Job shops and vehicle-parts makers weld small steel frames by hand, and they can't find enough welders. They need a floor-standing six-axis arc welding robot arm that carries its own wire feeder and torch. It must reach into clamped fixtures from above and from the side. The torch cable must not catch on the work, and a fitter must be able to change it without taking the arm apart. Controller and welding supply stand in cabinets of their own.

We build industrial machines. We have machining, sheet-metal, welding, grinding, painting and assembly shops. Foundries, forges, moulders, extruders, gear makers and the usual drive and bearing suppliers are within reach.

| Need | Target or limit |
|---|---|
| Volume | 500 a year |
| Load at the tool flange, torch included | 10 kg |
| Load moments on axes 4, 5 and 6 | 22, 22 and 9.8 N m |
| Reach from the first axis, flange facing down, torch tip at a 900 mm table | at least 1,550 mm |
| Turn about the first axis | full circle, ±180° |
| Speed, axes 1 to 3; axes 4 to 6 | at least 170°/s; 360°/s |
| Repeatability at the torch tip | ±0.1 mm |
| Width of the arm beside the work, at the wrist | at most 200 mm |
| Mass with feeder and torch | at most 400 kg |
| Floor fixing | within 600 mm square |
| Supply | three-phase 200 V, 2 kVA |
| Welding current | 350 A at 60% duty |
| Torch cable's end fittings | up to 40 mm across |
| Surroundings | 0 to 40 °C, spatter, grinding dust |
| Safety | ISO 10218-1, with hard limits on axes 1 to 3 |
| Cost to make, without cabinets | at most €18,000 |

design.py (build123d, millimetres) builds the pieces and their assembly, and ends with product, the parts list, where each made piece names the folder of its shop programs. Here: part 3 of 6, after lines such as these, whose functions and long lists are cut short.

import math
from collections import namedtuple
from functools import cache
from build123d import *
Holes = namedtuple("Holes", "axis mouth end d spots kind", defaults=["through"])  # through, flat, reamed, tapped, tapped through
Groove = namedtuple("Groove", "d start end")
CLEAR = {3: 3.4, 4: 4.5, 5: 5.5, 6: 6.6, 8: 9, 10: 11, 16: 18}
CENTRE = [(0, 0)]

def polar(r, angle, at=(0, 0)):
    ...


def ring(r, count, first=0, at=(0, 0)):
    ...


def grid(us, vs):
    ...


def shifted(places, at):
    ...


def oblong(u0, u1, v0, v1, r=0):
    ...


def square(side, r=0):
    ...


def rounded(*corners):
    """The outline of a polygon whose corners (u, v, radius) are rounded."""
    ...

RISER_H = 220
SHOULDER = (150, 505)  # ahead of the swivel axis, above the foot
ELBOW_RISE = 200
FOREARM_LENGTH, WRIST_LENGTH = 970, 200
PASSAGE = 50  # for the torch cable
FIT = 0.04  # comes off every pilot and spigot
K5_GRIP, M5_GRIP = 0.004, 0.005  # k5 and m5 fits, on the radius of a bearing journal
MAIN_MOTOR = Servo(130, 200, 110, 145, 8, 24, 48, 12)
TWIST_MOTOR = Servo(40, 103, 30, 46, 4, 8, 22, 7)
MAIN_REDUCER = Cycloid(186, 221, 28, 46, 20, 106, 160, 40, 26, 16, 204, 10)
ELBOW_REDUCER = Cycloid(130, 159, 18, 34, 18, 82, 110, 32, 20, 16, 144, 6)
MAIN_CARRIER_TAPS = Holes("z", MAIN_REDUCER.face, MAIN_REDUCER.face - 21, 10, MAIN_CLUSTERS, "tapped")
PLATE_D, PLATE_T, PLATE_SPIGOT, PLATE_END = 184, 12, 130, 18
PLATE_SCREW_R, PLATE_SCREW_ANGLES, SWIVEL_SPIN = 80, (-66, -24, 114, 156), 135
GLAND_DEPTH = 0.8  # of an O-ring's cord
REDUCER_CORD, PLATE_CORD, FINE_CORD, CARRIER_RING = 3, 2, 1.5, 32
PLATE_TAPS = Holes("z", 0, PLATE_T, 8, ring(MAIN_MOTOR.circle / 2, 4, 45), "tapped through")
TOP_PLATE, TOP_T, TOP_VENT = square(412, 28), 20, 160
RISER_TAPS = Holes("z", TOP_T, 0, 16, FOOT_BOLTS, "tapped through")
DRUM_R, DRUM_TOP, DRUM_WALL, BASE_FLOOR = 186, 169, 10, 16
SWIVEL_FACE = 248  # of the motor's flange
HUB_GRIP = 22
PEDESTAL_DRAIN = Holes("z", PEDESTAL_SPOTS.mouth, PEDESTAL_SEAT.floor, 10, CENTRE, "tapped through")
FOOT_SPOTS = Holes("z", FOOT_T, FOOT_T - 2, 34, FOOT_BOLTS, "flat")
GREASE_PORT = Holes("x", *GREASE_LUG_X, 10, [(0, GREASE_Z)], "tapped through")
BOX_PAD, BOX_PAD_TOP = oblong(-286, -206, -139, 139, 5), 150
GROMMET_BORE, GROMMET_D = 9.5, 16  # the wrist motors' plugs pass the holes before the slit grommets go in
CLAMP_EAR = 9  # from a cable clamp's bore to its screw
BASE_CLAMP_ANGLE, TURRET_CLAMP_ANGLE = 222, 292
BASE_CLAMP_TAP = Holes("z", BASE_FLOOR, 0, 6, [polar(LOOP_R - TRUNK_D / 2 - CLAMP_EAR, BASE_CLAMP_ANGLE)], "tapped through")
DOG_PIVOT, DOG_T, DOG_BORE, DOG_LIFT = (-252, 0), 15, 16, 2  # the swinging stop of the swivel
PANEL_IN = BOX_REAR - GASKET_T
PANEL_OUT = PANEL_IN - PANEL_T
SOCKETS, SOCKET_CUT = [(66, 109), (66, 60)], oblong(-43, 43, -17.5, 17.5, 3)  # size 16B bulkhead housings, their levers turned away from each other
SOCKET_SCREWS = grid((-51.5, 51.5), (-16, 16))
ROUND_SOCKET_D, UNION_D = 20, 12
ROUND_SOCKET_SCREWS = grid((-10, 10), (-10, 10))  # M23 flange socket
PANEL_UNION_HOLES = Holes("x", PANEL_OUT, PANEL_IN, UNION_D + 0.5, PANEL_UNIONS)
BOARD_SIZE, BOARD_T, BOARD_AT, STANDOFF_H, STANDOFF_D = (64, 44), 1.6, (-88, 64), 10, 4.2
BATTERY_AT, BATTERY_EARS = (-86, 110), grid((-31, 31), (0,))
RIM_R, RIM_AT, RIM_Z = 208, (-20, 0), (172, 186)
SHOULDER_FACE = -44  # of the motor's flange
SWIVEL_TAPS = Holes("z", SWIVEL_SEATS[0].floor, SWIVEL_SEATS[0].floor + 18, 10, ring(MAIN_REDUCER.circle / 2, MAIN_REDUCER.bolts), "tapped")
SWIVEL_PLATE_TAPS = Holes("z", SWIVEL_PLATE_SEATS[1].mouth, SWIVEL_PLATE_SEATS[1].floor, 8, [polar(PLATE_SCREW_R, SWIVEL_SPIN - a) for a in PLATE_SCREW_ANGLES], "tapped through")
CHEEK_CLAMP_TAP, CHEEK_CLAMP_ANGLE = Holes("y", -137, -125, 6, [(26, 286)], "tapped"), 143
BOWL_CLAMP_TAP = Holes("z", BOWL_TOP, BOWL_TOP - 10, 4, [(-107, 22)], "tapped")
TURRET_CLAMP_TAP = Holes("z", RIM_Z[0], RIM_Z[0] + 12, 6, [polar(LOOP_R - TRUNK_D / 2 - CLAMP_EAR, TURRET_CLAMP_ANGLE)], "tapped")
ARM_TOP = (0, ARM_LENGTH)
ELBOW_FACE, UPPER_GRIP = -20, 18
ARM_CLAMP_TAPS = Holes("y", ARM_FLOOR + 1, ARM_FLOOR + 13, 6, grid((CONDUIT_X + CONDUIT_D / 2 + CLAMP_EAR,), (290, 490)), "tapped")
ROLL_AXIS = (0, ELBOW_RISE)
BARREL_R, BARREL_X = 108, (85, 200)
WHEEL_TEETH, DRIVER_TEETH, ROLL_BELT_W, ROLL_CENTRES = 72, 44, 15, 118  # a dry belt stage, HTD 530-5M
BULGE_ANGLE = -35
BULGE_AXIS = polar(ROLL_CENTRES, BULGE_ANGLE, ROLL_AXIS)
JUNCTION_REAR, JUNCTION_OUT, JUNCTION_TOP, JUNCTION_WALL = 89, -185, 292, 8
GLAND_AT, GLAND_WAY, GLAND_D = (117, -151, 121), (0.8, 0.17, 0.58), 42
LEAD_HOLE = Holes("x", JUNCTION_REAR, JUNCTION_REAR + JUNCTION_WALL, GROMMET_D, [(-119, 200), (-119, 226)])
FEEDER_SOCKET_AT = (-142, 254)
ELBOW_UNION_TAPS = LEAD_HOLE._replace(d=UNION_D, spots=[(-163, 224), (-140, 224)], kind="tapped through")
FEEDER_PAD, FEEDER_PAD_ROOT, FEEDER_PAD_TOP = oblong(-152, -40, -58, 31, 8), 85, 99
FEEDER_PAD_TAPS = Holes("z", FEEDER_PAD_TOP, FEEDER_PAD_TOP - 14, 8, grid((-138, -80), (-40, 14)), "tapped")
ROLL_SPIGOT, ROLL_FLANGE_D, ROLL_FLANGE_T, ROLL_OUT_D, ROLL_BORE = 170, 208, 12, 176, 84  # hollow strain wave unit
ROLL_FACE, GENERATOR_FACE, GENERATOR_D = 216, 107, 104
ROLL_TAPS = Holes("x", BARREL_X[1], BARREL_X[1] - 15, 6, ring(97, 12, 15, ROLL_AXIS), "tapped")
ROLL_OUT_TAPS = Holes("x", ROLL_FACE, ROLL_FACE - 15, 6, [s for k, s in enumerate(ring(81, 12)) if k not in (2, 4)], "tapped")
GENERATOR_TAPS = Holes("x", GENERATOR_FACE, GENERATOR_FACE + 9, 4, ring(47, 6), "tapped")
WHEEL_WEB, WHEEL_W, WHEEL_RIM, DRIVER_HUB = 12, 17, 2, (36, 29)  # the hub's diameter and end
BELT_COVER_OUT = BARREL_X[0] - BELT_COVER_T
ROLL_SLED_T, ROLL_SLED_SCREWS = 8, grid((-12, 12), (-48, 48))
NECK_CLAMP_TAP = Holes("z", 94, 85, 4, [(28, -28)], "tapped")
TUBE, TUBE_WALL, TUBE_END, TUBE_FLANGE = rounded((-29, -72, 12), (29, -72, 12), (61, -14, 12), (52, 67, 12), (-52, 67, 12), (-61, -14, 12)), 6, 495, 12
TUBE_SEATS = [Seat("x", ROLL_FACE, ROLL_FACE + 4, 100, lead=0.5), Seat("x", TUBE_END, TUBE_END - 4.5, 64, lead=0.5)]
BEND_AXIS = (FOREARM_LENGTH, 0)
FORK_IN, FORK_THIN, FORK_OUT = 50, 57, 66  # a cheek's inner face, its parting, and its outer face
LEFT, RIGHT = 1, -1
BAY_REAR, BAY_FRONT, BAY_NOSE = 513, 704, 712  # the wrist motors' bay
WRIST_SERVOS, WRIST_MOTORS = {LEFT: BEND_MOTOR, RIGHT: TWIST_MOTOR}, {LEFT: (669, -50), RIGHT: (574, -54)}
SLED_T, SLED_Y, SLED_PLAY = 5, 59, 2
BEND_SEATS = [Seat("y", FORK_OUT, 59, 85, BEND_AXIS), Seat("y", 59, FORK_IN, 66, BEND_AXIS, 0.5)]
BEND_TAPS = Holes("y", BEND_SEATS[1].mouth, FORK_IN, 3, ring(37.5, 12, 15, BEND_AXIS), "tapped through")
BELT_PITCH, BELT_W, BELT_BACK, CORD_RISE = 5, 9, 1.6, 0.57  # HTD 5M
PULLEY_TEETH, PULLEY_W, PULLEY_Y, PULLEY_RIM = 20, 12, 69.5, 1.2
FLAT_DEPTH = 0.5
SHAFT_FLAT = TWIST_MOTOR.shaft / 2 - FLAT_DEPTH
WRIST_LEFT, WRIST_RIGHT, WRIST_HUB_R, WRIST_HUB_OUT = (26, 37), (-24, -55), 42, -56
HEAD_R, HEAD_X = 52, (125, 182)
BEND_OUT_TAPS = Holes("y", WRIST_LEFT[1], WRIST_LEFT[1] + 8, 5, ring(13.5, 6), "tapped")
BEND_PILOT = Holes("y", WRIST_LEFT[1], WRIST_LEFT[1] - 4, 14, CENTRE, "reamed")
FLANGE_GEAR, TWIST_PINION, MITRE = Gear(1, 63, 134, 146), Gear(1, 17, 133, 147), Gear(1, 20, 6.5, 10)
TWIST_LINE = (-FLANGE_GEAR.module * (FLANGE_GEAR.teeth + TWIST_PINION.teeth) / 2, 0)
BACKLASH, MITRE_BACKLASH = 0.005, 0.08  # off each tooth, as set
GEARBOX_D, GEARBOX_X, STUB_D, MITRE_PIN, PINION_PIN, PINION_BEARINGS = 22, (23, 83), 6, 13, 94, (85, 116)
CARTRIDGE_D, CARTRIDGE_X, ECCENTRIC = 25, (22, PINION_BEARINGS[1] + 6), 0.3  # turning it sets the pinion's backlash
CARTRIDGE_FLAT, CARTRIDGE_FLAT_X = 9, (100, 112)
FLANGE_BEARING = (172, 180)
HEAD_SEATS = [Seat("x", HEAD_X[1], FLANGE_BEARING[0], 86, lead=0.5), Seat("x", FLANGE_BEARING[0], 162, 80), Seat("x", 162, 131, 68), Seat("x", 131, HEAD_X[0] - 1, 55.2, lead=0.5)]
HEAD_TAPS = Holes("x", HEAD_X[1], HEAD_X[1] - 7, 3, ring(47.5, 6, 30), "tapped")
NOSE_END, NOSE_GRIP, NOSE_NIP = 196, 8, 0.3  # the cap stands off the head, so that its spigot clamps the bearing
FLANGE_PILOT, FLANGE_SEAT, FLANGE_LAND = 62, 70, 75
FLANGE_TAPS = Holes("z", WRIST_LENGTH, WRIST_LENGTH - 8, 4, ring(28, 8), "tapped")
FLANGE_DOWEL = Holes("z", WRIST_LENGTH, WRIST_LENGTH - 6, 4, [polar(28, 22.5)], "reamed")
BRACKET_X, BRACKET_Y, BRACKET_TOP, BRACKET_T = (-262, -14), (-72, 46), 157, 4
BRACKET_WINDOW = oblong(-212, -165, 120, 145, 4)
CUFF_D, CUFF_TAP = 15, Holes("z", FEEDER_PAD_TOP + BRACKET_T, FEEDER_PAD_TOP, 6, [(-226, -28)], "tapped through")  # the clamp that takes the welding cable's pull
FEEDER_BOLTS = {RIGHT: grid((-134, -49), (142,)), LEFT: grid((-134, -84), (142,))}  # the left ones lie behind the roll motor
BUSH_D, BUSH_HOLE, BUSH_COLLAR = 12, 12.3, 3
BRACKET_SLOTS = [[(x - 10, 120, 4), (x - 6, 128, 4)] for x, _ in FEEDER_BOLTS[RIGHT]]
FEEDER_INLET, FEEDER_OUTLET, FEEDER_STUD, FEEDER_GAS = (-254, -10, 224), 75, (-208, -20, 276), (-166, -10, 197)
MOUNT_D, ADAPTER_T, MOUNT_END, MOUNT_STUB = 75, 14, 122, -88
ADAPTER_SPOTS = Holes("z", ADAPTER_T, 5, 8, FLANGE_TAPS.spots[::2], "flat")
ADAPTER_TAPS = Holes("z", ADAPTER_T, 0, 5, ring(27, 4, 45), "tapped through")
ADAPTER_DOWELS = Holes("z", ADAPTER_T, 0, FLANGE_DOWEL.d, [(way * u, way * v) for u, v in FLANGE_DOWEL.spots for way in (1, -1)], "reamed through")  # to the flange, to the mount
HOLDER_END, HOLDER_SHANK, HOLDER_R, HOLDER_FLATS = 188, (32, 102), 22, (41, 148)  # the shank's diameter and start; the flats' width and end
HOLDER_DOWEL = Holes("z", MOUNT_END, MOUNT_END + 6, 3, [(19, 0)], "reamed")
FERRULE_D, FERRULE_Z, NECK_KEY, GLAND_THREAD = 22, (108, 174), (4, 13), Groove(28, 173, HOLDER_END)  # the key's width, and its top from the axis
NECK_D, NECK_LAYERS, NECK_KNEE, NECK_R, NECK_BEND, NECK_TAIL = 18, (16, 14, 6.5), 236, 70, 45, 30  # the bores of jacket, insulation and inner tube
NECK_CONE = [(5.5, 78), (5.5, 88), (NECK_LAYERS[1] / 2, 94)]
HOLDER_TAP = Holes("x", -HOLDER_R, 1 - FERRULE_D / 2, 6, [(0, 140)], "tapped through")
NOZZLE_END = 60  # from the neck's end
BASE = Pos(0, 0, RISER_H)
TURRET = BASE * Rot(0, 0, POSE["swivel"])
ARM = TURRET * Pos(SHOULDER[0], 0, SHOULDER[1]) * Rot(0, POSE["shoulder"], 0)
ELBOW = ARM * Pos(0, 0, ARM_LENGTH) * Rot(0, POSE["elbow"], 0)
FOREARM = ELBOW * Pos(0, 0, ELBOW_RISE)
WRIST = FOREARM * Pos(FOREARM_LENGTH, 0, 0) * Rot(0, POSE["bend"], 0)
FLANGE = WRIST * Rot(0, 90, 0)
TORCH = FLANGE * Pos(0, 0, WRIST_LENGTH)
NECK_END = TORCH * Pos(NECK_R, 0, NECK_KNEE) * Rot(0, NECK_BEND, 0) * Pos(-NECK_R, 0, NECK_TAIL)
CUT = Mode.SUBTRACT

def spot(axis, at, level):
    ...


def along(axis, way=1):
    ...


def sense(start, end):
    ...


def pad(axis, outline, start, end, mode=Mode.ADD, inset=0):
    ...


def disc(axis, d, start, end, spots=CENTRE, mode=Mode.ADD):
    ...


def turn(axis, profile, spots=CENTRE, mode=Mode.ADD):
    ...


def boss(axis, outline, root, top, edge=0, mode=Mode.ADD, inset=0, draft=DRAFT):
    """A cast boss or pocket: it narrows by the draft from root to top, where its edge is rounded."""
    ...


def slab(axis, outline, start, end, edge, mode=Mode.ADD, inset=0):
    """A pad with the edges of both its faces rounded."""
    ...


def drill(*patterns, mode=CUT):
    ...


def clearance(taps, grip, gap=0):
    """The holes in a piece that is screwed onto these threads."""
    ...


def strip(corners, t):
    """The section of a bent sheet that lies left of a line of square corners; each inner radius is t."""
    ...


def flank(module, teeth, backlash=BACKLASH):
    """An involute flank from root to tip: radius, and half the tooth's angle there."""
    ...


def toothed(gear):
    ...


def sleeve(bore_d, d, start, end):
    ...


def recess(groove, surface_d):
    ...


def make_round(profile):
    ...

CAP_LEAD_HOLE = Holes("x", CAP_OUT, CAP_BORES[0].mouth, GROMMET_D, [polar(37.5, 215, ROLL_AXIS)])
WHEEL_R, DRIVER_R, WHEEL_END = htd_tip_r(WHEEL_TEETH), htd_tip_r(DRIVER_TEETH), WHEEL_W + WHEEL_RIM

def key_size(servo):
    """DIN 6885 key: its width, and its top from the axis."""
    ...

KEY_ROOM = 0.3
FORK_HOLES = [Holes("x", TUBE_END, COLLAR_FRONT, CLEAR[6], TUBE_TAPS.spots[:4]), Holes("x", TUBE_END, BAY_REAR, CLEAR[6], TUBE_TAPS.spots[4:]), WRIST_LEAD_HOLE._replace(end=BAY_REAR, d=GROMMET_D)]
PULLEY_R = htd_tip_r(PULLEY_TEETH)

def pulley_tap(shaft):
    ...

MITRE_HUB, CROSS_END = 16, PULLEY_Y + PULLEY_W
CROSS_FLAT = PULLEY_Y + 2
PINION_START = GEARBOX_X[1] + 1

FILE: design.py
PINION_SHAFT = [(4.5, PINION_START), (5 + M5_GRIP, PINION_START + 0.5), (5 + M5_GRIP, CARTRIDGE_X[1]), (6.5, CARTRIDGE_X[1]), (6.5, TWIST_PINION.start)]
PINION_SOCKET = Holes("z", PINION_START, PINION_START + 15, STUB_D, CENTRE, "reamed")
PINION_PIN_HOLE = Holes("x", 5, -5, 2, [(0, PINION_PIN)])


def make_twist_pinion():
    with BuildPart() as pinion:
        turn("z", [(0, PINION_START), *PINION_SHAFT, (0, TWIST_PINION.start)])
        toothed(TWIST_PINION)
        drill(PINION_SOCKET, PINION_PIN_HOLE)
    return pinion.part


CARTRIDGE_R = (CARTRIDGE_D - FIT / 2) / 2
CARTRIDGE_OUTSIDE = [(CARTRIDGE_R, CARTRIDGE_X[0]), (CARTRIDGE_R, CARTRIDGE_X[1] - 1.5), (CARTRIDGE_R - 0.4, CARTRIDGE_X[1])]
CARTRIDGE_INSIDE = [(r, z) for r, *ends in ((GEARBOX_D / 2, CARTRIDGE_X[0], PINION_BEARINGS[0] + 6), (9, PINION_BEARINGS[0] + 6, PINION_BEARINGS[0] + 7), (6, PINION_BEARINGS[0] + 7, PINION_BEARINGS[1] - 1),
                                            (9, PINION_BEARINGS[1] - 1, PINION_BEARINGS[1]), (GEARBOX_D / 2, PINION_BEARINGS[1], CARTRIDGE_X[1])) for z in ends]
PIN_WAY = Holes("x", ECCENTRIC + CARTRIDGE_D / 2, ECCENTRIC - CARTRIDGE_D / 2, 3, PINION_PIN_HOLE.spots)


def make_twist_cartridge():  # holds the gearbox and both bearings of the pinion
    with BuildPart() as cartridge:
        turn("z", [(0, CARTRIDGE_X[0]), *CARTRIDGE_OUTSIDE, (0, CARTRIDGE_X[1])], [(ECCENTRIC, 0)])
        turn("z", [(0, CARTRIDGE_X[0]), *CARTRIDGE_INSIDE, (0, CARTRIDGE_X[1])], mode=CUT)
        pad("x", oblong(-CARTRIDGE_R, CARTRIDGE_R, *CARTRIDGE_FLAT_X), ECCENTRIC + CARTRIDGE_FLAT, CARTRIDGE_D, CUT)
        drill(PIN_WAY)
    return cartridge.part


FINE_PITCH, NUT_START = 1, 164
FLANGE_THREAD, NUT_RELIEF = Groove(68, NUT_START - 1, FLANGE_BEARING[0] - 2), Groove(66.4, FLANGE_BEARING[0] - 2, FLANGE_BEARING[0] + 0.3)
FLANGE_TAIL = [(27, HEAD_X[0]), (27.5, HEAD_X[0] + 0.5), (27.5, FLANGE_GEAR.start)]  # its O-ring shuts the gears' grease off from the cable passage
TAIL_GROOVE = Groove(HEAD_SEATS[3].d - 2 * GLAND_DEPTH * FINE_CORD, 127, 129)
FLANGE_NECK = [(28, FLANGE_GEAR.end), (28, FLANGE_THREAD.start)]  # room for the hob to run out
FLANGE_OUTSIDE = [(FLANGE_THREAD.d / 2 - 0.7, FLANGE_THREAD.start), (FLANGE_THREAD.d / 2, FLANGE_THREAD.start + 0.7), (FLANGE_THREAD.d / 2, NUT_RELIEF.end), (FLANGE_SEAT / 2 - 0.3, NUT_RELIEF.end),
                  (FLANGE_SEAT / 2 + K5_GRIP, NUT_RELIEF.end + 0.5), (FLANGE_SEAT / 2 + K5_GRIP, FLANGE_BEARING[1]), (FLANGE_LAND / 2, FLANGE_BEARING[1]),
                  (FLANGE_LAND / 2, NOSE_END - 0.5), (FLANGE_LAND / 2 - 0.5, NOSE_END + 0.5), (FLANGE_PILOT / 2, NOSE_END + 0.5), (FLANGE_PILOT / 2, WRIST_LENGTH - 0.3), (FLANGE_PILOT / 2 - 0.3, WRIST_LENGTH)]


def make_tool_flange():
    with BuildPart() as flange:
        toothed(FLANGE_GEAR)
        turn("z", [(0, FLANGE_GEAR.end), *FLANGE_NECK, *FLANGE_OUTSIDE, (0, WRIST_LENGTH)])
        turn("z", [(0, HEAD_X[0]), *FLANGE_TAIL, (0, FLANGE_GEAR.start)])
        recess(NUT_RELIEF, FLANGE_LAND)
        recess(TAIL_GROOVE, FLANGE_LAND)
        disc("z", PASSAGE, HEAD_X[0], WRIST_LENGTH, mode=CUT)
        drill(FLANGE_TAPS, FLANGE_DOWEL)
    return flange.part


NUT_D, NUT_THREAD = 76, FLANGE_THREAD._replace(start=NUT_START, end=FLANGE_BEARING[0])
SPANNER_HOLES = [Holes("x", way * NUT_D / 2, way * (NUT_RELIEF.d / 2 - 1), 3, [(0, NUT_START + 4)]) for way in (-1, 1)]


def make_flange_nut():  # clamps the bearing's inner ring, and is set with threadlocker
    with BuildPart() as nut:
        turn("z", sleeve(NUT_THREAD.d, NUT_D, NUT_THREAD.start, NUT_THREAD.end))
        drill(*SPANNER_HOLES)
    return nut.part


NOSE_START, NOSE_SPIGOT_R, NOSE_SEAL = HEAD_X[1] + NOSE_NIP, (HEAD_SEATS[0].d - FIT) / 2, NOSE_END - 8
NOSE_OUTSIDE = [(NOSE_SPIGOT_R, FLANGE_BEARING[1]), (NOSE_SPIGOT_R, NOSE_START), (HEAD_R + 2, NOSE_START), (HEAD_R + 2, NOSE_END - 1.5), (HEAD_R + 0.5, NOSE_END)]
NOSE_INSIDE = [(40, FLANGE_BEARING[1]), (40, NOSE_SEAL), (42.5, NOSE_SEAL), (42.5, NOSE_END - 0.5), (43, NOSE_END)]
NOSE_HOLES = Holes("z", NOSE_END, NOSE_START, CLEAR[3], [(-z, y) for y, z in HEAD_TAPS.spots])
NOSE_SPOTS = Holes("z", NOSE_END, HEAD_X[1] + NOSE_GRIP, 6.5, NOSE_HOLES.spots, "flat")


def make_bearing_cap():
    with BuildPart() as cap:
        turn("z", NOSE_OUTSIDE + NOSE_INSIDE[::-1])
        drill(NOSE_HOLES, NOSE_SPOTS)
    return cap.part


# ================================================================ feeder bracket and torch
def make_feeder_bracket():
    (right, left), floor = BRACKET_Y, FEEDER_PAD_TOP
    with BuildPart() as bracket:
        pad("x", strip([(right, BRACKET_TOP), (right, floor), (left, floor), (left, BRACKET_TOP)], BRACKET_T), *BRACKET_X)
        for window in (BRACKET_WINDOW, *BRACKET_SLOTS):
            pad("y", window, right, left, CUT)
        for wall, bolts in zip(BRACKET_Y, FEEDER_BOLTS.values()):
            disc("y", BUSH_HOLE, wall, 0, bolts, CUT)
        drill(clearance(FEEDER_PAD_TAPS, BRACKET_T), CUFF_TAP)
    return bracket.part


FEEDER_BUSH = [(4.25, 0), (10, 0), (10, BUSH_COLLAR), (BUSH_D / 2, BUSH_COLLAR), (BUSH_D / 2, BUSH_COLLAR + BRACKET_T - 0.8), (BUSH_D / 2 - 0.5, BUSH_COLLAR + BRACKET_T - 0.3), (4.25, BUSH_COLLAR + BRACKET_T - 0.3)]


def make_insulating_bush():
    return make_round(FEEDER_BUSH)


ADAPTER_OUTSIDE = [(MOUNT_D / 2, -3), (MOUNT_D / 2, ADAPTER_T)]
ADAPTER_INSIDE = [(FLANGE_PILOT / 2 + 0.55, -3), (FLANGE_PILOT / 2 + 0.05, -2.5), (FLANGE_PILOT / 2 + 0.05, 0), (18, 0), (18, ADAPTER_T)]
ADAPTER_HOLES = Holes("z", ADAPTER_T, 0, CLEAR[4], ADAPTER_SPOTS.spots)


def make_torch_adapter():  # keeps the welding current out of the wrist's bearings
    with BuildPart() as adapter:
        turn("z", ADAPTER_OUTSIDE + ADAPTER_INSIDE[::-1])
        drill(ADAPTER_HOLES, ADAPTER_SPOTS, ADAPTER_TAPS, ADAPTER_DOWELS)
    return adapter.part


SHANK_R = (HOLDER_SHANK[0] - FIT / 2) / 2
HOLDER_OUTSIDE = [(SHANK_R - 1, HOLDER_SHANK[1]), (SHANK_R, HOLDER_SHANK[1] + 1), (SHANK_R, MOUNT_END), (HOLDER_R, MOUNT_END), (HOLDER_R, 154), (16, HOLDER_END)]
SHANK_GROOVE = Groove(HOLDER_SHANK[0] - 2, 109, 115)  # for the mount's set screw
GLAND_RELIEF = Groove(GLAND_THREAD.d + 0.5, GLAND_THREAD.start - 2, GLAND_THREAD.start)


def make_neck_holder():
    with BuildPart() as holder:
        turn("z", [(FERRULE_D / 2, HOLDER_SHANK[1]), *HOLDER_OUTSIDE, (FERRULE_D / 2, HOLDER_END)])
        pad("z", oblong(0, NECK_KEY[1] + KEY_ROOM, -NECK_KEY[0] / 2, NECK_KEY[0] / 2), HOLDER_SHANK[1], HOLDER_END, CUT)
        for room in (GLAND_THREAD, GLAND_RELIEF):
            disc("z", *room, mode=CUT)
        for way in (-1, 1):
            pad("y", oblong(-HOLDER_R, HOLDER_R, MOUNT_END, HOLDER_FLATS[1]), way * HOLDER_FLATS[0] / 2, way * HOLDER_R, CUT)
        recess(SHANK_GROOVE, HOLDER_SHANK[0])
        drill(HOLDER_TAP, HOLDER_DOWEL)
    return holder.part


# ================================================================ bought parts
def servo_rotor_profile(servo, play=0):
    """Shaft, magnet rotor, brake disc and encoder disc, from the rear end to the front bearing."""
    side, length, r = servo.square, servo.length, servo.shaft / 2
    profile = [(0, -0.95 * length - play), (r / 2 + play, -0.95 * length - play)]
    for start, end, radius, shaft_before, shaft_after in ((0.91, 0.89, 0.22, r / 2, r / 2), (0.72, 0.68, 0.34, r / 2, r), (0.52, 0.14, 0.28, r, r)):
        rear, front, rim = -start * length - 10 * play, -end * length + 10 * play, radius * side + 10 * play
        profile += [(shaft_before + play, rear), (rim, rear), (rim, front), (shaft_after + play, front)]
    return profile


def servo_sockets(servo):
    """The mouths of the power and the encoder socket, which face +x."""
    return (servo.square / 2 + 5, 0, -0.66 * servo.length), (0.36 * servo.square + 7, 0, -0.9 * servo.length)


def make_servo(servo):
    side, length = servo.square, servo.length
    corners = ring(servo.circle / 2, 4, 45)
    with BuildPart() as motor:
        pad("z", square(0.94 * side, 0.3 * side), 0, -0.42 * length)
        disc("z", 0.93 * side, 0, -0.58 * length)
        turn("z", [(0, -0.58 * length), (0.49 * side, -0.58 * length), (0.49 * side, -0.74 * length, 2), (0.42 * side, -0.8 * length), (0.36 * side, -0.8 * length), (0.35 * side, -length, 0.06 * side), (0, -length)])
        if side > 80:
            with BuildSketch(Plane.XY.offset(-0.58 * length)):  # the brake's cooling fins
                with PolarLocations(0.49 * side, 34, 22, 326):
                    Rectangle(8, side / 30)
            extrude(amount=-0.13 * length, mode=CUT)
            disc("z", side / 12, 0, -0.46 * length, [polar(0.48 * side, a + off) for a in range(0, 360, 90) for off in (-20, 20)])  # tie rods
            pad("z", oblong(-0.17 * side, 0.17 * side, -0.12 * side, 0.12 * side, 2), -length, 0.5 - length, CUT)  # the rating plate's recess
        disc("z", 2 * servo.screw + 1, 0, -length, corners, CUT)
        pad("z", square(side, side / 10), 0, -servo.flange)
        turn("z", [(0, 0), (servo.pilot / 2 - 0.01, 0), (servo.pilot / 2 - 0.01, 2.5), (servo.pilot / 2 - 0.5, 3), (0, 3)])
        disc("z", servo.screw if servo == TWIST_MOTOR else CLEAR[servo.screw], 0, -servo.flange, corners, CUT)
        for (x, y, z), size in zip(servo_sockets(servo), (0.2, 0.15)):
            pad("x", shifted(square(max(size * side, 13), 2), (y, z)), 0, x)
        turn("z", [*servo_rotor_profile(servo, 0.03), (servo.shaft / 2 + 0.03, 3), (0, 3)], mode=CUT)
    return motor.part


def make_servo_rotor(servo):
    r = servo.shaft / 2 - 0.005
    with BuildPart() as rotor:
        turn("z", [*servo_rotor_profile(servo), (servo.shaft / 2, 3), (r, 4), (r, servo.reach - 0.5), (r - 0.5, servo.reach), (0, servo.reach)])
        if servo in WRIST_SERVOS.values():
            pad("z", oblong(servo.shaft / 2 - FLAT_DEPTH, servo.shaft, -5, 5), 8, servo.reach, CUT)
        else:
            width, top = key_size(servo)
            pad("z", oblong(0, top, 0.01 - width / 2, width / 2 - 0.01), 10, servo.reach - 2)
            drill(shaft_tap(servo))
    return rotor.part


def shaft_tap(servo):
    return Holes("z", servo.reach, servo.reach - 17, 6, CENTRE, "tapped")


def carrier_profile(unit, play=0):
    r = unit.hub / 2 - 0.02 + play
    return [(r, unit.start), (r, unit.start + 12 - play), (r + 6, unit.start + 12 - play), (r + 6, unit.face - 14 + play), (r, unit.face - 14 + play), (r, unit.face)]


def case_groove(unit):
    return Groove(unit.body - 2 * GLAND_DEPTH * REDUCER_CORD, unit.start + 4, unit.start + 8)


def make_cycloid_case(unit):
    with BuildPart() as case:
        turn("z", [(0, unit.start), (unit.body / 2 - 1, unit.start), (unit.body / 2 - FIT, unit.start + 1), (unit.body / 2 - FIT, unit.face - 6), (0, unit.face - 6)])
        disc("z", unit.flange_d, unit.seat, unit.seat + unit.flange)
        turn("z", [(0, unit.start), *carrier_profile(unit, 0.04), (0, unit.face)], mode=CUT)
        recess(case_groove(unit), unit.body)
        disc("z", CLEAR[unit.screw], unit.seat, unit.seat + unit.flange, ring(unit.circle / 2, unit.bolts), CUT)
    return case.part


def make_cycloid_carrier(unit, servo, taps):
    with BuildPart() as carrier:
        turn("z", carrier_profile(unit) + [(unit.stem / 2 + 0.5, unit.face), (unit.stem / 2 + 0.5, servo.reach + 9), (unit.gear_hub / 2 + 2, servo.reach + 9), (unit.gear_hub / 2 + 2, unit.start)])
        recess(Groove(CARRIER_RING + 2 * PLATE_CORD, unit.face - GLAND_DEPTH * PLATE_CORD, unit.face), CARRIER_RING - 1.2)
        drill(taps)
    return carrier.part


INPUT_STEM = 37  # from the motor shaft's end to the input gear's


def make_input_gear(unit, servo):
    width, top = key_size(servo)
    with BuildPart() as gear:
        turn("z", [(servo.shaft / 2, 4), (unit.gear_hub / 2, 4), (unit.gear_hub / 2, servo.reach + 3), (unit.stem / 2, servo.reach + 7), (unit.stem / 2, servo.reach + INPUT_STEM), (3.3, servo.reach + INPUT_STEM), (3.3, servo.reach), (servo.shaft / 2, servo.reach)])
        pad("z", oblong(0, top + KEY_ROOM, -width / 2, width / 2), 4, servo.reach, CUT)
    return gear.part


def make_o_ring(groove, cord):
    with BuildPart() as seal:
        with Locations((0, 0, (groove.start + groove.end) / 2)):
            Torus((groove.d + cord) / 2, cord / 2)
    return seal.part


def make_lip_seal(shaft, d, width):
    return make_round([(d / 2, 0), (d / 2, width), (d / 2 - 1.5, width), (d / 2 - 1.5, 1.5), (shaft / 2 + 2, 1.5), (shaft / 2 + 2, width - 1), (shaft / 2 - 0.2, width - 2), (shaft / 2 + 0.8, 0)])


def roll_output_profile(play=0):
    return [(62 + play, 150 - play), (62 + play, 176 - play), (76 + play, 176 - play), (76 + play, 192 + play), (70 + play, 192 + play), (70 + play, 201 - play), (ROLL_OUT_D / 2 + play, 201 - play), (ROLL_OUT_D / 2 + play, ROLL_FACE)]


def make_roll_reducer_case():
    with BuildPart() as case:
        turn("x", sleeve(GENERATOR_D + 0.06, ROLL_SPIGOT - FIT, 134, BARREL_X[1]))
        disc("x", ROLL_FLANGE_D, BARREL_X[1], BARREL_X[1] + ROLL_FLANGE_T)
        turn("x", [(0, 138), (62.04, 138), *roll_output_profile(0.04)[1:], (0, ROLL_FACE)], mode=CUT)
        drill(clearance(ROLL_TAPS, ROLL_FLANGE_T)._replace(spots=shifted(ROLL_TAPS.spots, (0, -ELBOW_RISE))))
    return case.part


def make_roll_reducer_output():
    spigot_r = (TUBE_SEATS[0].d - FIT) / 2
    with BuildPart() as output:
        turn("x", [*roll_output_profile(), (spigot_r, ROLL_FACE), (spigot_r, ROLL_FACE + 3), (ROLL_BORE / 2, ROLL_FACE + 3), (ROLL_BORE / 2, 196), (60, 196), (60, 150)])
        drill(ROLL_OUT_TAPS._replace(kind="flat"))
    return output.part


def make_roll_wave_generator():
    hub_r = (GENERATOR_D - FIT) / 2
    with BuildPart() as generator:
        turn("x", [(ROLL_BORE / 2, GENERATOR_FACE), (hub_r, GENERATOR_FACE), (hub_r, 152), (59.95, 152), (59.95, 170), (47, 170), (47, 194), (ROLL_BORE / 2, 194)])
        drill(GENERATOR_TAPS)
    return generator.part


def bend_output_profile(play=0):
    return [(25 + play, WRIST_LEFT[1]), (25 + play, 44 - play), (29 + play, 44 - play), (29 + play, 50 + play), (22 + play, 50 + play), (22 + play, 60 + play)]


BEND_FLANGE_T = 6


def make_bend_reducer_case():
    seat = BEND_SEATS[1].mouth
    with BuildPart() as case:
        disc("y", BEND_SEATS[1].d - FIT, WRIST_LEFT[1] + 4, seat)
        disc("y", BEND_SEATS[0].d - 1, seat, seat + BEND_FLANGE_T)
        turn("y", [(0, WRIST_LEFT[1]), *bend_output_profile(0.03), (4.03, 60.03), (4.03, FORK_OUT), (0, FORK_OUT)], mode=CUT)
        drill(clearance(BEND_TAPS, BEND_FLANGE_T)._replace(spots=shifted(BEND_TAPS.spots, (-FOREARM_LENGTH, 0))))
    return case.part


def make_bend_reducer_output():
    pilot_r, face = (BEND_PILOT.d - FIT) / 2, WRIST_LEFT[1]
    with BuildPart() as output:
        turn("y", [(0, face - 3), (pilot_r - 0.4, face - 3), (pilot_r, face - 2.6), (pilot_r, face), *bend_output_profile(), (21, 60), (21, 49), (0, 49)])
        drill(BEND_OUT_TAPS)
    return output.part


def make_bend_wave_generator():
    with BuildPart() as generator:
        turn("y", [(0, 52), (20.95, 52), (20.95, 59), (3.995, 59), (3.995, CROSS_END - 0.4), (3.6, CROSS_END), (0, CROSS_END)])
        pad("y", oblong(SHAFT_FLAT, 5, -5, 5), CROSS_FLAT, CROSS_END, CUT)
    return generator.part


def make_gearbox_case():
    start, end = GEARBOX_X
    with BuildPart() as case:
        turn("z", sleeve(STUB_D + 0.05, GEARBOX_D - FIT, start, end))
        disc("z", 16, start + 8, end - 8, mode=CUT)
    return case.part


def make_gearbox_shaft(tip, pin, body):
    with BuildPart() as shaft:
        disc("z", STUB_D - 0.02, tip, body[0])
        disc("z", 15, *body)
        disc("x", 2, -STUB_D, STUB_D, [(0, pin)], CUT)
    return shaft.part


def make_mitre_gear():
    """Its origin is the apex of the pitch cone."""
    cone = MITRE.module * MITRE.teeth / math.sqrt(2)
    side = [(math.tan(math.pi / 4 + math.atan(r / cone - 1)), angle * math.sqrt(2)) for r, angle in flank(MITRE.module, MITRE.teeth * math.sqrt(2), MITRE_BACKLASH)]
    tooth = [(slope, -angle) for slope, angle in side] + side[::-1]
    with BuildPart() as gear:
        for level in (MITRE.start, MITRE.end):
            with BuildSketch(Plane.XY.offset(level)):
                Polygon([polar(slope * level, angle + 360 * k / MITRE.teeth) for k in range(MITRE.teeth) for slope, angle in tooth], align=None)
        loft(ruled=True)
        disc("z", 21.2, MITRE.start - 1, MITRE_HUB, mode=Mode.INTERSECT)
        disc("z", 14, MITRE.end, MITRE_HUB)
        disc("z", STUB_D, 0, MITRE_HUB, mode=CUT)
        disc("x", 2, -8, 8, [(0, MITRE_PIN)], CUT)
    return gear.part


def make_belt(axis, wheels, middle, width):  # its back only, without the teeth
    edges = middle - width / 2, middle + width / 2
    with BuildPart() as belt:
        pad(axis, wheels, *edges, inset=-BELT_BACK)
        pad(axis, wheels, *edges, CUT)
    return belt.part


def make_wrist_belt(side):
    return make_belt("y", [(*WRIST_MOTORS[side], PULLEY_R), (*BEND_AXIS, PULLEY_R)], side * (PULLEY_Y + PULLEY_W / 2), BELT_W)


def make_roll_belt():
    return make_belt("x", [(*ROLL_AXIS, WHEEL_R), (*BULGE_AXIS, DRIVER_R)], GENERATOR_FACE - WHEEL_W / 2, ROLL_BELT_W)


def make_ring(bore_d, d, width):
    return make_round(sleeve(bore_d, d, 0, width))


def hexagon(across, start, end, mode=Mode.ADD):
    pad("z", [(*at, 0) for at in ring(across / math.sqrt(3), 6)], start, end, mode)


HEADS = {3: (5.5, 2.5), 4: (7, 3), 5: (8.5, 4), 6: (10, 5), 8: (13, 6), 10: (16, 8), 16: (24, 14)}  # ISO 4762: head, key


def make_cap_screw(d, length):
    head, key = HEADS[d]
    with BuildPart() as screw:
        turn("z", [(0, -length), (d / 2, -length), (d / 2, 0), (head / 2, 0), (head / 2, 0.9 * d), (head / 2 - 0.1 * d, d), (0, d)])
        hexagon(key, 0.45 * d, d, CUT)
    return screw.part


def make_button_screw():
    with BuildPart() as screw:
        turn("z", [(0, -8), (2, -8), (2, 0), (3.8, 0), (3.8, 0.4), (2.2, 2.2, 1), (0, 2.2)])
        hexagon(2.5, 0.8, 2.2, CUT)
    return screw.part


def make_set_screw(d, length):
    with BuildPart() as screw:
        turn("z", [(0, -length), (0.38 * d, -length), (d / 2, 0.12 * d - length), (d / 2, 0), (0, 0)])
        hexagon(d / 2, 0, -0.4 * length, CUT)
    return screw.part


SPRING_PIN_D = 2.05  # coiled pins of 2.15 free, squeezed in holes of 2; drawn solid


def make_pin(d, length):
    return make_round([(0, 0), (0.4 * d, 0), (d / 2, 0.1 * d), (d / 2, length - 0.1 * d), (0.4 * d, length), (0, length)])


def make_buffer(d, height, stud, length):
    return make_round([(0, -length), (stud / 2, -length), (stud / 2, 0), (d / 2, 0), (d / 2, height, 3), (0, height)])


def make_eye_bolt():
    with BuildPart() as bolt:
        turn("z", [(0, -15), (5, -15), (5, 0), (12.5, 0), (12.5, 4), (8, 9), (0, 9)])
        with Locations(Plane.YZ * Pos(0, 24)):
            Torus(16, 4.5)
    return bolt.part


CLAMP_T = 2


def make_clamp(d, screw):
    """A cushioned loop clamp; its origin is under the screw, and the cable runs along y."""
    centre, half = (d / 2 + CLAMP_EAR, d / 2 + CLAMP_T), 1.3 * screw
    with BuildPart() as clamp:
        disc("y", d + 2 * CLAMP_T - 0.2, -half, half, [centre])
        pad("z", oblong(-half, centre[0], -half, half), 0, CLAMP_T)
        disc("y", d, -half, half, [centre], CUT)
        disc("z", CLEAR[screw], 0, CLAMP_T, mode=CUT)
    return clamp.part


def make_grommet():
    inner, outer = GROMMET_BORE / 2, GROMMET_D / 2
    return make_round([(inner, -2, 1), (outer + 2, -2), (outer + 2, 0), (outer, 0), (outer, 8), (inner, 8, 1)])


def make_block_socket():
    with BuildPart() as socket:
        pad("z", oblong(-56.5, 56.5, -21.5, 21.5, 4), 0, 4)
        pad("z", oblong(-46.5, 46.5, -21, 21, 5), 4, 28)
        pad("z", SOCKET_CUT, 0, -14, inset=0.5)
        pad("z", oblong(-42.5, 42.5, -17, 17, 3), 12, 28, CUT)
        disc("z", 2.5, 12, 24, grid(range(-27, 28, 6), (-9, -3, 3, 9)))
        pad("z", oblong(-42, 42, 21, 25, 1), 10, 34)  # locking lever
        disc("z", CLEAR[4], 0, 4, SOCKET_SCREWS, CUT)
    return socket.part


def make_round_socket():
    with BuildPart() as socket:
        pad("z", square(26, 3), 0, 3)
        disc("z", ROUND_SOCKET_D - 0.2, -12, 18)
        disc("z", CLEAR[3], 0, 3, ROUND_SOCKET_SCREWS, CUT)
    return socket.part


PLUG_END = 84


def make_feeder_plug():
    return make_round([(9.9, 8), (17, 8), (17, 26), (15, 26), (15, 66), (10, 74), (10, PLUG_END), (0, PLUG_END), (0, 18), (9.9, 18)])


UNION_THREAD, UNION_ENDS, WIDE_BARB, NARROW_BARB = 12, (-22, 20), 9.5, 6.5  # for hoses of 9 and 6 bore


def make_gas_union(outer_barb):
    inner, outer = UNION_ENDS
    with BuildPart() as union:
        disc("z", WIDE_BARB, inner, 0)
        disc("z", UNION_D, -UNION_THREAD, 0)
        hexagon(17, 0, 7)
        disc("z", outer_barb, 7, outer)
        disc("z", outer_barb - 2, inner, outer, mode=CUT)
    return union.part


GREASE_UNION_END = 20


def make_grease_union():
    with BuildPart() as union:
        disc("z", GREASE_PORT.d, -8, GREASE_UNION_END)
        hexagon(14, 0, 5)
        hexagon(14, 8, GREASE_UNION_END)
        disc("z", 5, -8, GREASE_UNION_END, mode=CUT)
    return union.part


def make_nut(d, across, height):
    flat, corner = across / 2 - 0.1, 0.6 * across
    with BuildPart() as nut:
        hexagon(across, 0, height)
        turn("z", [(d / 2, 0), (flat, 0), (corner, 1.4), (corner, height - 1.4), (flat, height), (d / 2, height)], mode=Mode.INTERSECT)
    return nut.part


def make_battery():
    with BuildPart() as pack:
        pad("z", oblong(-36, 36, -6, 6, 3), 0, 3)
        pad("x", oblong(-15, 15, 0, 16, 5), -26, 26)
        disc("z", CLEAR[3], 0, 3, BATTERY_EARS, CUT)
    return pack.part


FEEDER_SIDES = BRACKET_Y[0] + BRACKET_T, BRACKET_Y[1] - BRACKET_T
FEEDER_TAPS = [Holes("y", y, y - side * 16, 8, FEEDER_BOLTS[side], "tapped") for y, side in zip(FEEDER_SIDES, FEEDER_BOLTS)]

FEEDER_LEFT, FEEDER_REAR, FEEDER_FRONT, FEEDER_GEAR_END, FEEDER_MOTOR = 60, -140, 18, 190, (-150, 222)
FEEDER_BOX, FEEDER_BOX_Z, FEEDER_GLAND = oblong(-104, -16, FEEDER_LEFT - 1, 178, 3), (212, 316), (-58, 190, 276)
FEEDER_PORTS = [Holes("x", FEEDER_REAR, FEEDER_REAR + 16, 16, [FEEDER_INLET[1:]], "tapped"), Holes("x", FEEDER_FRONT, FEEDER_FRONT - 16, 16, [ROLL_AXIS], "tapped")]
FEEDER_MOTOR_TAPS = Holes("y", FEEDER_GEAR_END, FEEDER_GEAR_END - 10, 4, ring(45, 3, 75, FEEDER_MOTOR), "tapped")
LUG_STUD, WELD_LUG_T = Holes("y", FEEDER_STUD[1], FEEDER_STUD[1] - 18, 10, [FEEDER_STUD[::2]]), 4
SWITCH_SOCKET = (FEEDER_FRONT, 0, 232)  # takes the collision switch's plug


def make_feeder():
    with BuildPart() as feeder:
        pad("x", oblong(*FEEDER_SIDES, 128, 159, 3), -150, -30)
        slab("y", rounded((FEEDER_REAR, 158, 8), (-10, 158, 8), (FEEDER_FRONT, 176, 8), (FEEDER_FRONT, 268, 8), (-12, 292, 8), (-112, 302, 8), (FEEDER_REAR, 280, 8)), -26, FEEDER_LEFT, 4)
        boss("y", rounded((-126, 164, 20), (-12, 161, 20), (16, 180, 20), (16, 256, 20), (-126, 280, 20)), -26, -52, 2, draft=25)  # the feed rolls' door
        slab("y", rounded((-124, 286, 2), (-10, 280, 2), (22, 258, 2), (24, 266, 2), (-8, 294, 4), (-114, 304, 4)), -48, -20, 1.5)
        slab("y", [(*FEEDER_MOTOR, 53), (-60, 188, 22)], FEEDER_LEFT - 10, FEEDER_GEAR_END, 3)  # gear case
        pad("z", FEEDER_BOX, *FEEDER_BOX_Z)  # terminal box, its lid and its gland
        pad("z", FEEDER_BOX, FEEDER_BOX_Z[1], FEEDER_BOX_Z[1] + 3, inset=-2)
        disc("y", 18, FEEDER_GLAND[1] - 12, FEEDER_GLAND[1], [FEEDER_GLAND[::2]])
        drill(*FEEDER_TAPS, *FEEDER_PORTS, FEEDER_MOTOR_TAPS)
    return feeder.part


def make_feeder_motor():
    with BuildPart() as motor:
        turn("y", [(0, FEEDER_GEAR_END), (50, FEEDER_GEAR_END), (50, FEEDER_GEAR_END + 3), (38, FEEDER_GEAR_END + 3), (38, 214), (41, 214), (41, 250, 5), (0, 250)], [FEEDER_MOTOR])
        drill(clearance(FEEDER_MOTOR_TAPS, 3))
    return motor.part


def make_feeder_fittings():  # bought, and drawn without its wire and gas passages
    with BuildPart() as fittings:
        turn("x", [(0, FEEDER_REAR + 14), (8, FEEDER_REAR + 14), (8, FEEDER_REAR), (15, FEEDER_REAR), (15, -176), (8, -180), (8, -196), (12, -196), (12, -212), (7, -214), (7, -228), (10, -228), (10, FEEDER_INLET[0]), (0, FEEDER_INLET[0])], [FEEDER_INLET[1:]])
        pad("y", rounded((-152, 222, 0), (FEEDER_REAR, 222, 0), (FEEDER_REAR, 280, 0), (-156, 292, 4), (-222, 288, 4), (-222, 264, 4), (-152, 258, 4)), FEEDER_STUD[1], FEEDER_STUD[1] + 16)  # power lug
        drill(LUG_STUD, mode=Mode.ADD)
        disc("z", NARROW_BARB, FEEDER_INLET[2], FEEDER_GAS[2], [FEEDER_GAS[:2]])
    return fittings.part


def make_power_pin():  # bought, and drawn without its wire and gas passages
    with BuildPart() as pin:
        turn("x", [(0, FEEDER_FRONT - 14), (8, FEEDER_FRONT - 14), (8, FEEDER_FRONT), (19, FEEDER_FRONT), (19, 36), (15, 36), (15, FEEDER_OUTLET), (0, FEEDER_OUTLET)], [ROLL_AXIS])
    return pin.part


MOUNT_GRIP, MOUNT_CORE_R, MOUNT_SLEEVE_R, MOUNT_FLOOR = 10, 11, 17, HOLDER_SHANK[1] - 1
MOUNT_TAP = Holes("x", -35, -SHANK_GROOVE.d / 2, 6, [(0, (SHANK_GROOVE.start + SHANK_GROOVE.end) / 2)], "tapped through")
MOUNT_COVER = rounded((-5, 18, 3), (5, 18, 3), (5, 40, 3), (14, 52, 3), (14, 92, 3), (0, 102, 3), (-14, 92, 3), (-14, 52, 3), (-5, 40, 3))
MOUNT_SOCKET = (14.5, 0, MOUNT_STUB)  # of the collision switch


def make_torch_mount():  # drawn without its springs and collision switch
    r = MOUNT_D / 2
    with BuildPart() as mount:
        turn("z", [(MOUNT_SLEEVE_R, ADAPTER_T), (r, ADAPTER_T), (r, 92), (r - 2, 98), (r - 2, MOUNT_END, 2), (HOLDER_SHANK[0] / 2, MOUNT_END), (HOLDER_SHANK[0] / 2, MOUNT_FLOOR), (MOUNT_SLEEVE_R, MOUNT_FLOOR)])
        pad("x", MOUNT_COVER, -r, 5 - r, CUT, inset=-1)  # the seam round the cover
        pad("x", MOUNT_COVER, -r - 1, 6 - r)
        disc("x", 4, -r, -r - 2, grid((-9, 9), (88,)))  # screw heads
        for way in (-1, 1):
            disc("y", 6, way * (r - 6), way * (r + 0.5), [(-8, 48)])
        pad("y", oblong(-24, -12, 24, 72, 2), 10 - r, -r)  # the inch key
        drill(Holes("z", ADAPTER_T, MOUNT_END, CLEAR[5], ADAPTER_TAPS.spots), Holes("z", ADAPTER_T + MOUNT_GRIP, MOUNT_END, 9.5, ADAPTER_TAPS.spots), MOUNT_TAP._replace(mouth=-r))
        drill(Holes("z", ADAPTER_T, ADAPTER_T + 6, ADAPTER_DOWELS.d, ADAPTER_DOWELS.spots[1:]))
        pad("z", [(HOLDER_DOWEL.spots[0][0] + off, 0, HOLDER_DOWEL.d / 2) for off in (-4, 1)], MOUNT_END, MOUNT_END - 6, CUT)  # the shank centres the holder, and this slot only clocks it
    return mount.part


def make_mount_insulator():
    with BuildPart() as insulator:
        turn("z", [(MOUNT_CORE_R, MOUNT_STUB), (14, MOUNT_STUB), (14, -72), (MOUNT_SLEEVE_R, -72), (MOUNT_SLEEVE_R, MOUNT_FLOOR), (8.2, MOUNT_FLOOR), (8.2, MOUNT_FLOOR - 4), (MOUNT_CORE_R, MOUNT_FLOOR - 4)])
        pad("z", oblong(12, MOUNT_SLEEVE_R - 0.5, -4, 4, 1), MOUNT_SOCKET[2], -72)
    return insulator.part


def make_mount_core():
    bore_r, (nose_r, nose), *cone = NECK_LAYERS[2] / 2, *NECK_CONE
    return make_round([(bore_r, MOUNT_STUB), (MOUNT_CORE_R, MOUNT_STUB), (MOUNT_CORE_R, MOUNT_FLOOR - 4), (cone[1][0] + 1, MOUNT_FLOOR - 4), *cone[::-1], (nose_r, nose - 1), (bore_r, nose - 1)])


NECK_GROOVE = Groove(2 * NECK_CONE[0][0] - 2 * GLAND_DEPTH * FINE_CORD, 81, 83)
NECK_THREAD, NOZZLE_THREAD = Groove(12, -10, 0), Groove(14, 2, 14)  # from the neck's end
NECK_TIP = TORCH.inverse() * NECK_END


def neck_tube(d, bore_d, start, end):
    """One layer of the swan neck, from start on the torch's axis to end, which counts from the neck's end."""
    with BuildPart() as tube:
        with BuildLine(Plane.XZ):
            straight = Line((0, start), (0, NECK_KNEE))
            bend = JernArc(straight @ 1, straight % 1, NECK_R, -NECK_BEND)
            Line(bend @ 1, bend @ 1 + (bend % 1) * (NECK_TAIL + end))
        with BuildSketch(Plane.XY.offset(start)):
            Circle(d / 2)
            Circle(bore_d / 2, mode=CUT)
        sweep()
    return tube.part


def make_torch_neck():
    width, top = NECK_KEY
    with BuildPart() as jacket:
        add(neck_tube(NECK_D, NECK_LAYERS[0], FERRULE_Z[1], NECK_THREAD.start - 4))
        turn("z", sleeve(NECK_LAYERS[0], FERRULE_D - FIT / 2, *FERRULE_Z))
        pad("z", oblong(NECK_D / 2, top, 0.005 - width / 2, width / 2 - 0.005), FERRULE_Z[0] + 20, FERRULE_Z[1] - 6)
    return jacket.part


def make_neck_insulation():
    return neck_tube(*NECK_LAYERS[:2], MOUNT_FLOOR - 3, NECK_THREAD.start)


def make_neck_conductor():
    _, d, bore_d = NECK_LAYERS
    with BuildPart() as conductor:
        add(neck_tube(d, bore_d, NECK_CONE[-1][1], NECK_THREAD.start))
        add(NECK_TIP * make_round(sleeve(bore_d, NECK_THREAD.d, NECK_THREAD.start - 1, NECK_THREAD.end)))
        turn("z", [(bore_d / 2, NECK_CONE[0][1]), *NECK_CONE, (bore_d / 2, NECK_CONE[-1][1])])
        recess(NECK_GROOVE, d)
    return conductor.part


def make_neck_nut():  # captive on the jacket; it drives the neck's cone home
    with BuildPart() as nut:
        disc("z", 33, HOLDER_END + 0.5, HOLDER_END + 4)
        pad("z", oblong(-20, 20, -15, 15), HOLDER_END, HOLDER_END + 4, Mode.INTERSECT)
        disc("z", GLAND_THREAD.d, FERRULE_Z[1], HOLDER_END + 1)
        disc("z", NECK_D + 0.1, FERRULE_Z[1], HOLDER_END + 4, mode=CUT)
    return nut.part


TIP_TAP = Holes("z", 28, 19, 6, CENTRE, "tapped through")


def make_gas_diffuser():
    (d, start, end), outer = NECK_THREAD, NOZZLE_THREAD
    with BuildPart() as diffuser:
        turn("z", [(d / 2, start), (9, start), (9, outer.start), (outer.d / 2, outer.start), (outer.d / 2, outer.end - 1), (6, outer.end), (6, TIP_TAP.mouth), (2.5, TIP_TAP.mouth), (2.5, end + 0.5), (d / 2, end + 0.5)])
        drill(TIP_TAP, *[Holes(axis, 6, -6, 2.5, [(0, 16.5)]) for axis in "xy"])
    return diffuser.part


INSERT_D, NOZZLE_LINING = 17, 21


def make_nozzle_insert():
    return make_round(sleeve(NOZZLE_THREAD.d, INSERT_D, NOZZLE_THREAD.start, NOZZLE_THREAD.end))


def make_nozzle_insulator():
    _, start, end = NOZZLE_THREAD
    return make_round([(9.2, -16), (13, -16, 1), (13, -10), (NOZZLE_LINING / 2, -10), (NOZZLE_LINING / 2, end), (INSERT_D / 2, end), (INSERT_D / 2, start), (9.2, start)])


def make_gas_nozzle():
    return make_round([(NOZZLE_LINING / 2, -10), (12, -10), (12, NOZZLE_END - 16), (9.5, NOZZLE_END), (8, NOZZLE_END), (9.5, NOZZLE_END - 12), (9.5, NOZZLE_THREAD.end), (NOZZLE_LINING / 2, NOZZLE_THREAD.end)])


def make_contact_tip():
    return make_round([(0.7, 20), (3, 20), (3, 28), (4, 28), (4, 50), (2.5, 57), (0.7, 57)])


# ================================================================ where the parts sit
def stand(frame, axis, at, level, way=1, spin=0):
    """A place whose z runs along an axis of that frame."""
    return frame * Plane(spot(axis, at, level), x_dir=spot(axis, polar(1, spin), 0), z_dir=along(axis, way)).location


def seats(frame, taps, grip=0):
    """A place over each of these holes, grip above its mouth."""
    way = sense(taps.end, taps.mouth)
    return [stand(frame, taps.axis, at, taps.mouth + way * grip, way) for at in taps.spots]


def point(frame, *at):
    return [round(v, 3) for v in (frame * Pos(*at)).position]


def heading(frame, *way):
    return [round(v, 6) for v in ((frame * Pos(*way)).position - frame.position).normalized()]


ORIGIN = (0, 0)
SWIVEL_DRIVE = stand(TURRET, "z", ORIGIN, SWIVEL_FACE, -1, SWIVEL_SPIN)
SWIVEL_STATOR = SWIVEL_DRIVE * Rot(0, 0, 90)
SWIVEL_OUTPUT = stand(BASE, "z", ORIGIN, SWIVEL_FACE, -1)
SHOULDER_DRIVE = stand(TURRET, "y", SHOULDER, SHOULDER_FACE, -1, 180)
SHOULDER_OUTPUT = stand(ARM, "y", ORIGIN, SHOULDER_FACE, -1)
ELBOW_DRIVE = stand(ELBOW, "y", ORIGIN, ELBOW_FACE, -1, 180)
ELBOW_OUTPUT = stand(ARM, "y", ARM_TOP, ELBOW_FACE, -1)
CARRIER_RINGS = [output * Pos(0, 0, unit.face - GLAND_DEPTH * PLATE_CORD) for output, unit in ((SWIVEL_OUTPUT, MAIN_REDUCER), (SHOULDER_OUTPUT, MAIN_REDUCER), (ELBOW_OUTPUT, ELBOW_REDUCER))]
ROLL_LINE = stand(FOREARM, "x", ORIGIN, 0)
ROLL_DRIVE = stand(ELBOW, "x", BULGE_AXIS, BELT_COVER_OUT - ROLL_SLED_T, 1, BULGE_ANGLE)
ROLL_DRIVER = stand(ELBOW, "x", BULGE_AXIS, GENERATOR_FACE, -1, BULGE_ANGLE)
FORK_TIP = FOREARM * Pos(FOREARM_LENGTH, 0, 0)
WRIST_DRIVES = {side: stand(FOREARM, "y", at, side * SLED_Y, side, 180 * (side == LEFT)) for side, at in WRIST_MOTORS.items()}  # all four plugs lie between the motors, over the lid
MOTOR_PULLEYS = {side: drive * Pos(0, 0, PULLEY_Y - SLED_Y) for side, drive in WRIST_DRIVES.items()}
BEND_PULLEY, CROSS_PULLEY = stand(FORK_TIP, "y", ORIGIN, CROSS_END, -1), stand(WRIST, "y", ORIGIN, -CROSS_END)
CROSS = stand(WRIST, "y", ORIGIN, 0, -1)
TWIST_CASE = FLANGE * Pos(0, TWIST_LINE[0], 0)
TWIST_INPUT = TWIST_CASE * Rot(0, 0, 180 / MITRE.teeth)
CARTRIDGE_LINE = TWIST_CASE * Pos(ECCENTRIC, 0, 0)
BOARD = stand(BASE, "x", BOARD_AT, PANEL_OUT + STANDOFF_H)
BATTERY = stand(BASE, "x", BATTERY_AT, PANEL_IN)
FEEDER_SOCKET = stand(ELBOW, "x", FEEDER_SOCKET_AT, JUNCTION_REAR, -1)
GLAND = ELBOW * Plane(GLAND_AT, z_dir=GLAND_WAY).location
DOG_POST = stand(BASE, "z", DOG_PIVOT, BOX_PAD_TOP)
TRUNK_CLAMPS = [stand(BASE, "z", BASE_CLAMP_TAP.spots[0], BASE_FLOOR, 1, BASE_CLAMP_ANGLE), stand(TURRET, "z", TURRET_CLAMP_TAP.spots[0], RIM_Z[0], -1, TURRET_CLAMP_ANGLE)]
CONDUIT_CLAMPS = [stand(ARM, "y", at, ARM_CLAMP_TAPS.mouth, -1, 180) for at in ARM_CLAMP_TAPS.spots] + [stand(TURRET, "y", CHEEK_CLAMP_TAP.spots[0], CHEEK_CLAMP_TAP.mouth, -1, CHEEK_CLAMP_ANGLE)]
LEAD_CLAMPS = [seats(TURRET, BOWL_CLAMP_TAP)[0], seats(ELBOW, NECK_CLAMP_TAP)[0] * Rot(0, 0, 180)]
LEAD_GROMMETS = [seat * Rot(180, 0, 0) for seat in seats(ELBOW, LEAD_HOLE) + seats(ELBOW, CAP_LEAD_HOLE) + seats(FOREARM, FORK_HOLES[2]._replace(mouth=BAY_REAR, end=TUBE_END))]
UNIONS = seats(BASE, PANEL_UNION_HOLES) + seats(ELBOW, ELBOW_UNION_TAPS)
GREASE_UNIONS = [seats(BASE, PEDESTAL_DRAIN)[0], stand(BASE, "x", GREASE_PORT.spots[0], GREASE_PORT.end)]
CUFF_CLAMP = seats(ELBOW, CUFF_TAP)[0] * Rot(0, 0, 270)
WELD_LUG = stand(ELBOW, "y", LUG_STUD.spots[0], LUG_STUD.mouth - WELD_LUG_T, -1)


def on_flat(pulley, shaft=TWIST_MOTOR.shaft):
    """A pulley's set screw, sunk under the teeth onto its shaft's flat."""
    return seats(pulley, pulley_tap(shaft), shaft / 2 - FLAT_DEPTH + 6 - PULLEY_R)


# Each set of screws: its piece, its body, and its places. Cap screws are class 12.9. All but the earth screws
# go in with threadlocker; it also seals the plugs and the motor screws whose threads open into a grease room.
SCREWS = {
    "foot": ("Foot bolt", "base", seats(Pos(0, 0, RISER_H - TOP_T), RISER_TAPS, FOOT_SPOTS.end + 3)),
    "swivel case": ("Screw M10x35", "turret", seats(TURRET, SWIVEL_TAPS, MAIN_REDUCER.flange)),
    "swivel carrier": ("Hub screw M10x40", "base", seats(SWIVEL_OUTPUT, MAIN_CARRIER_TAPS, HUB_GRIP)),
    "swivel plate": ("Screw M8x25", "turret", seats(TURRET, SWIVEL_PLATE_TAPS, PLATE_T)),
    "swivel motor": ("Screw M8x20", "turret", seats(SWIVEL_DRIVE, PLATE_TAPS, MAIN_MOTOR.flange)),
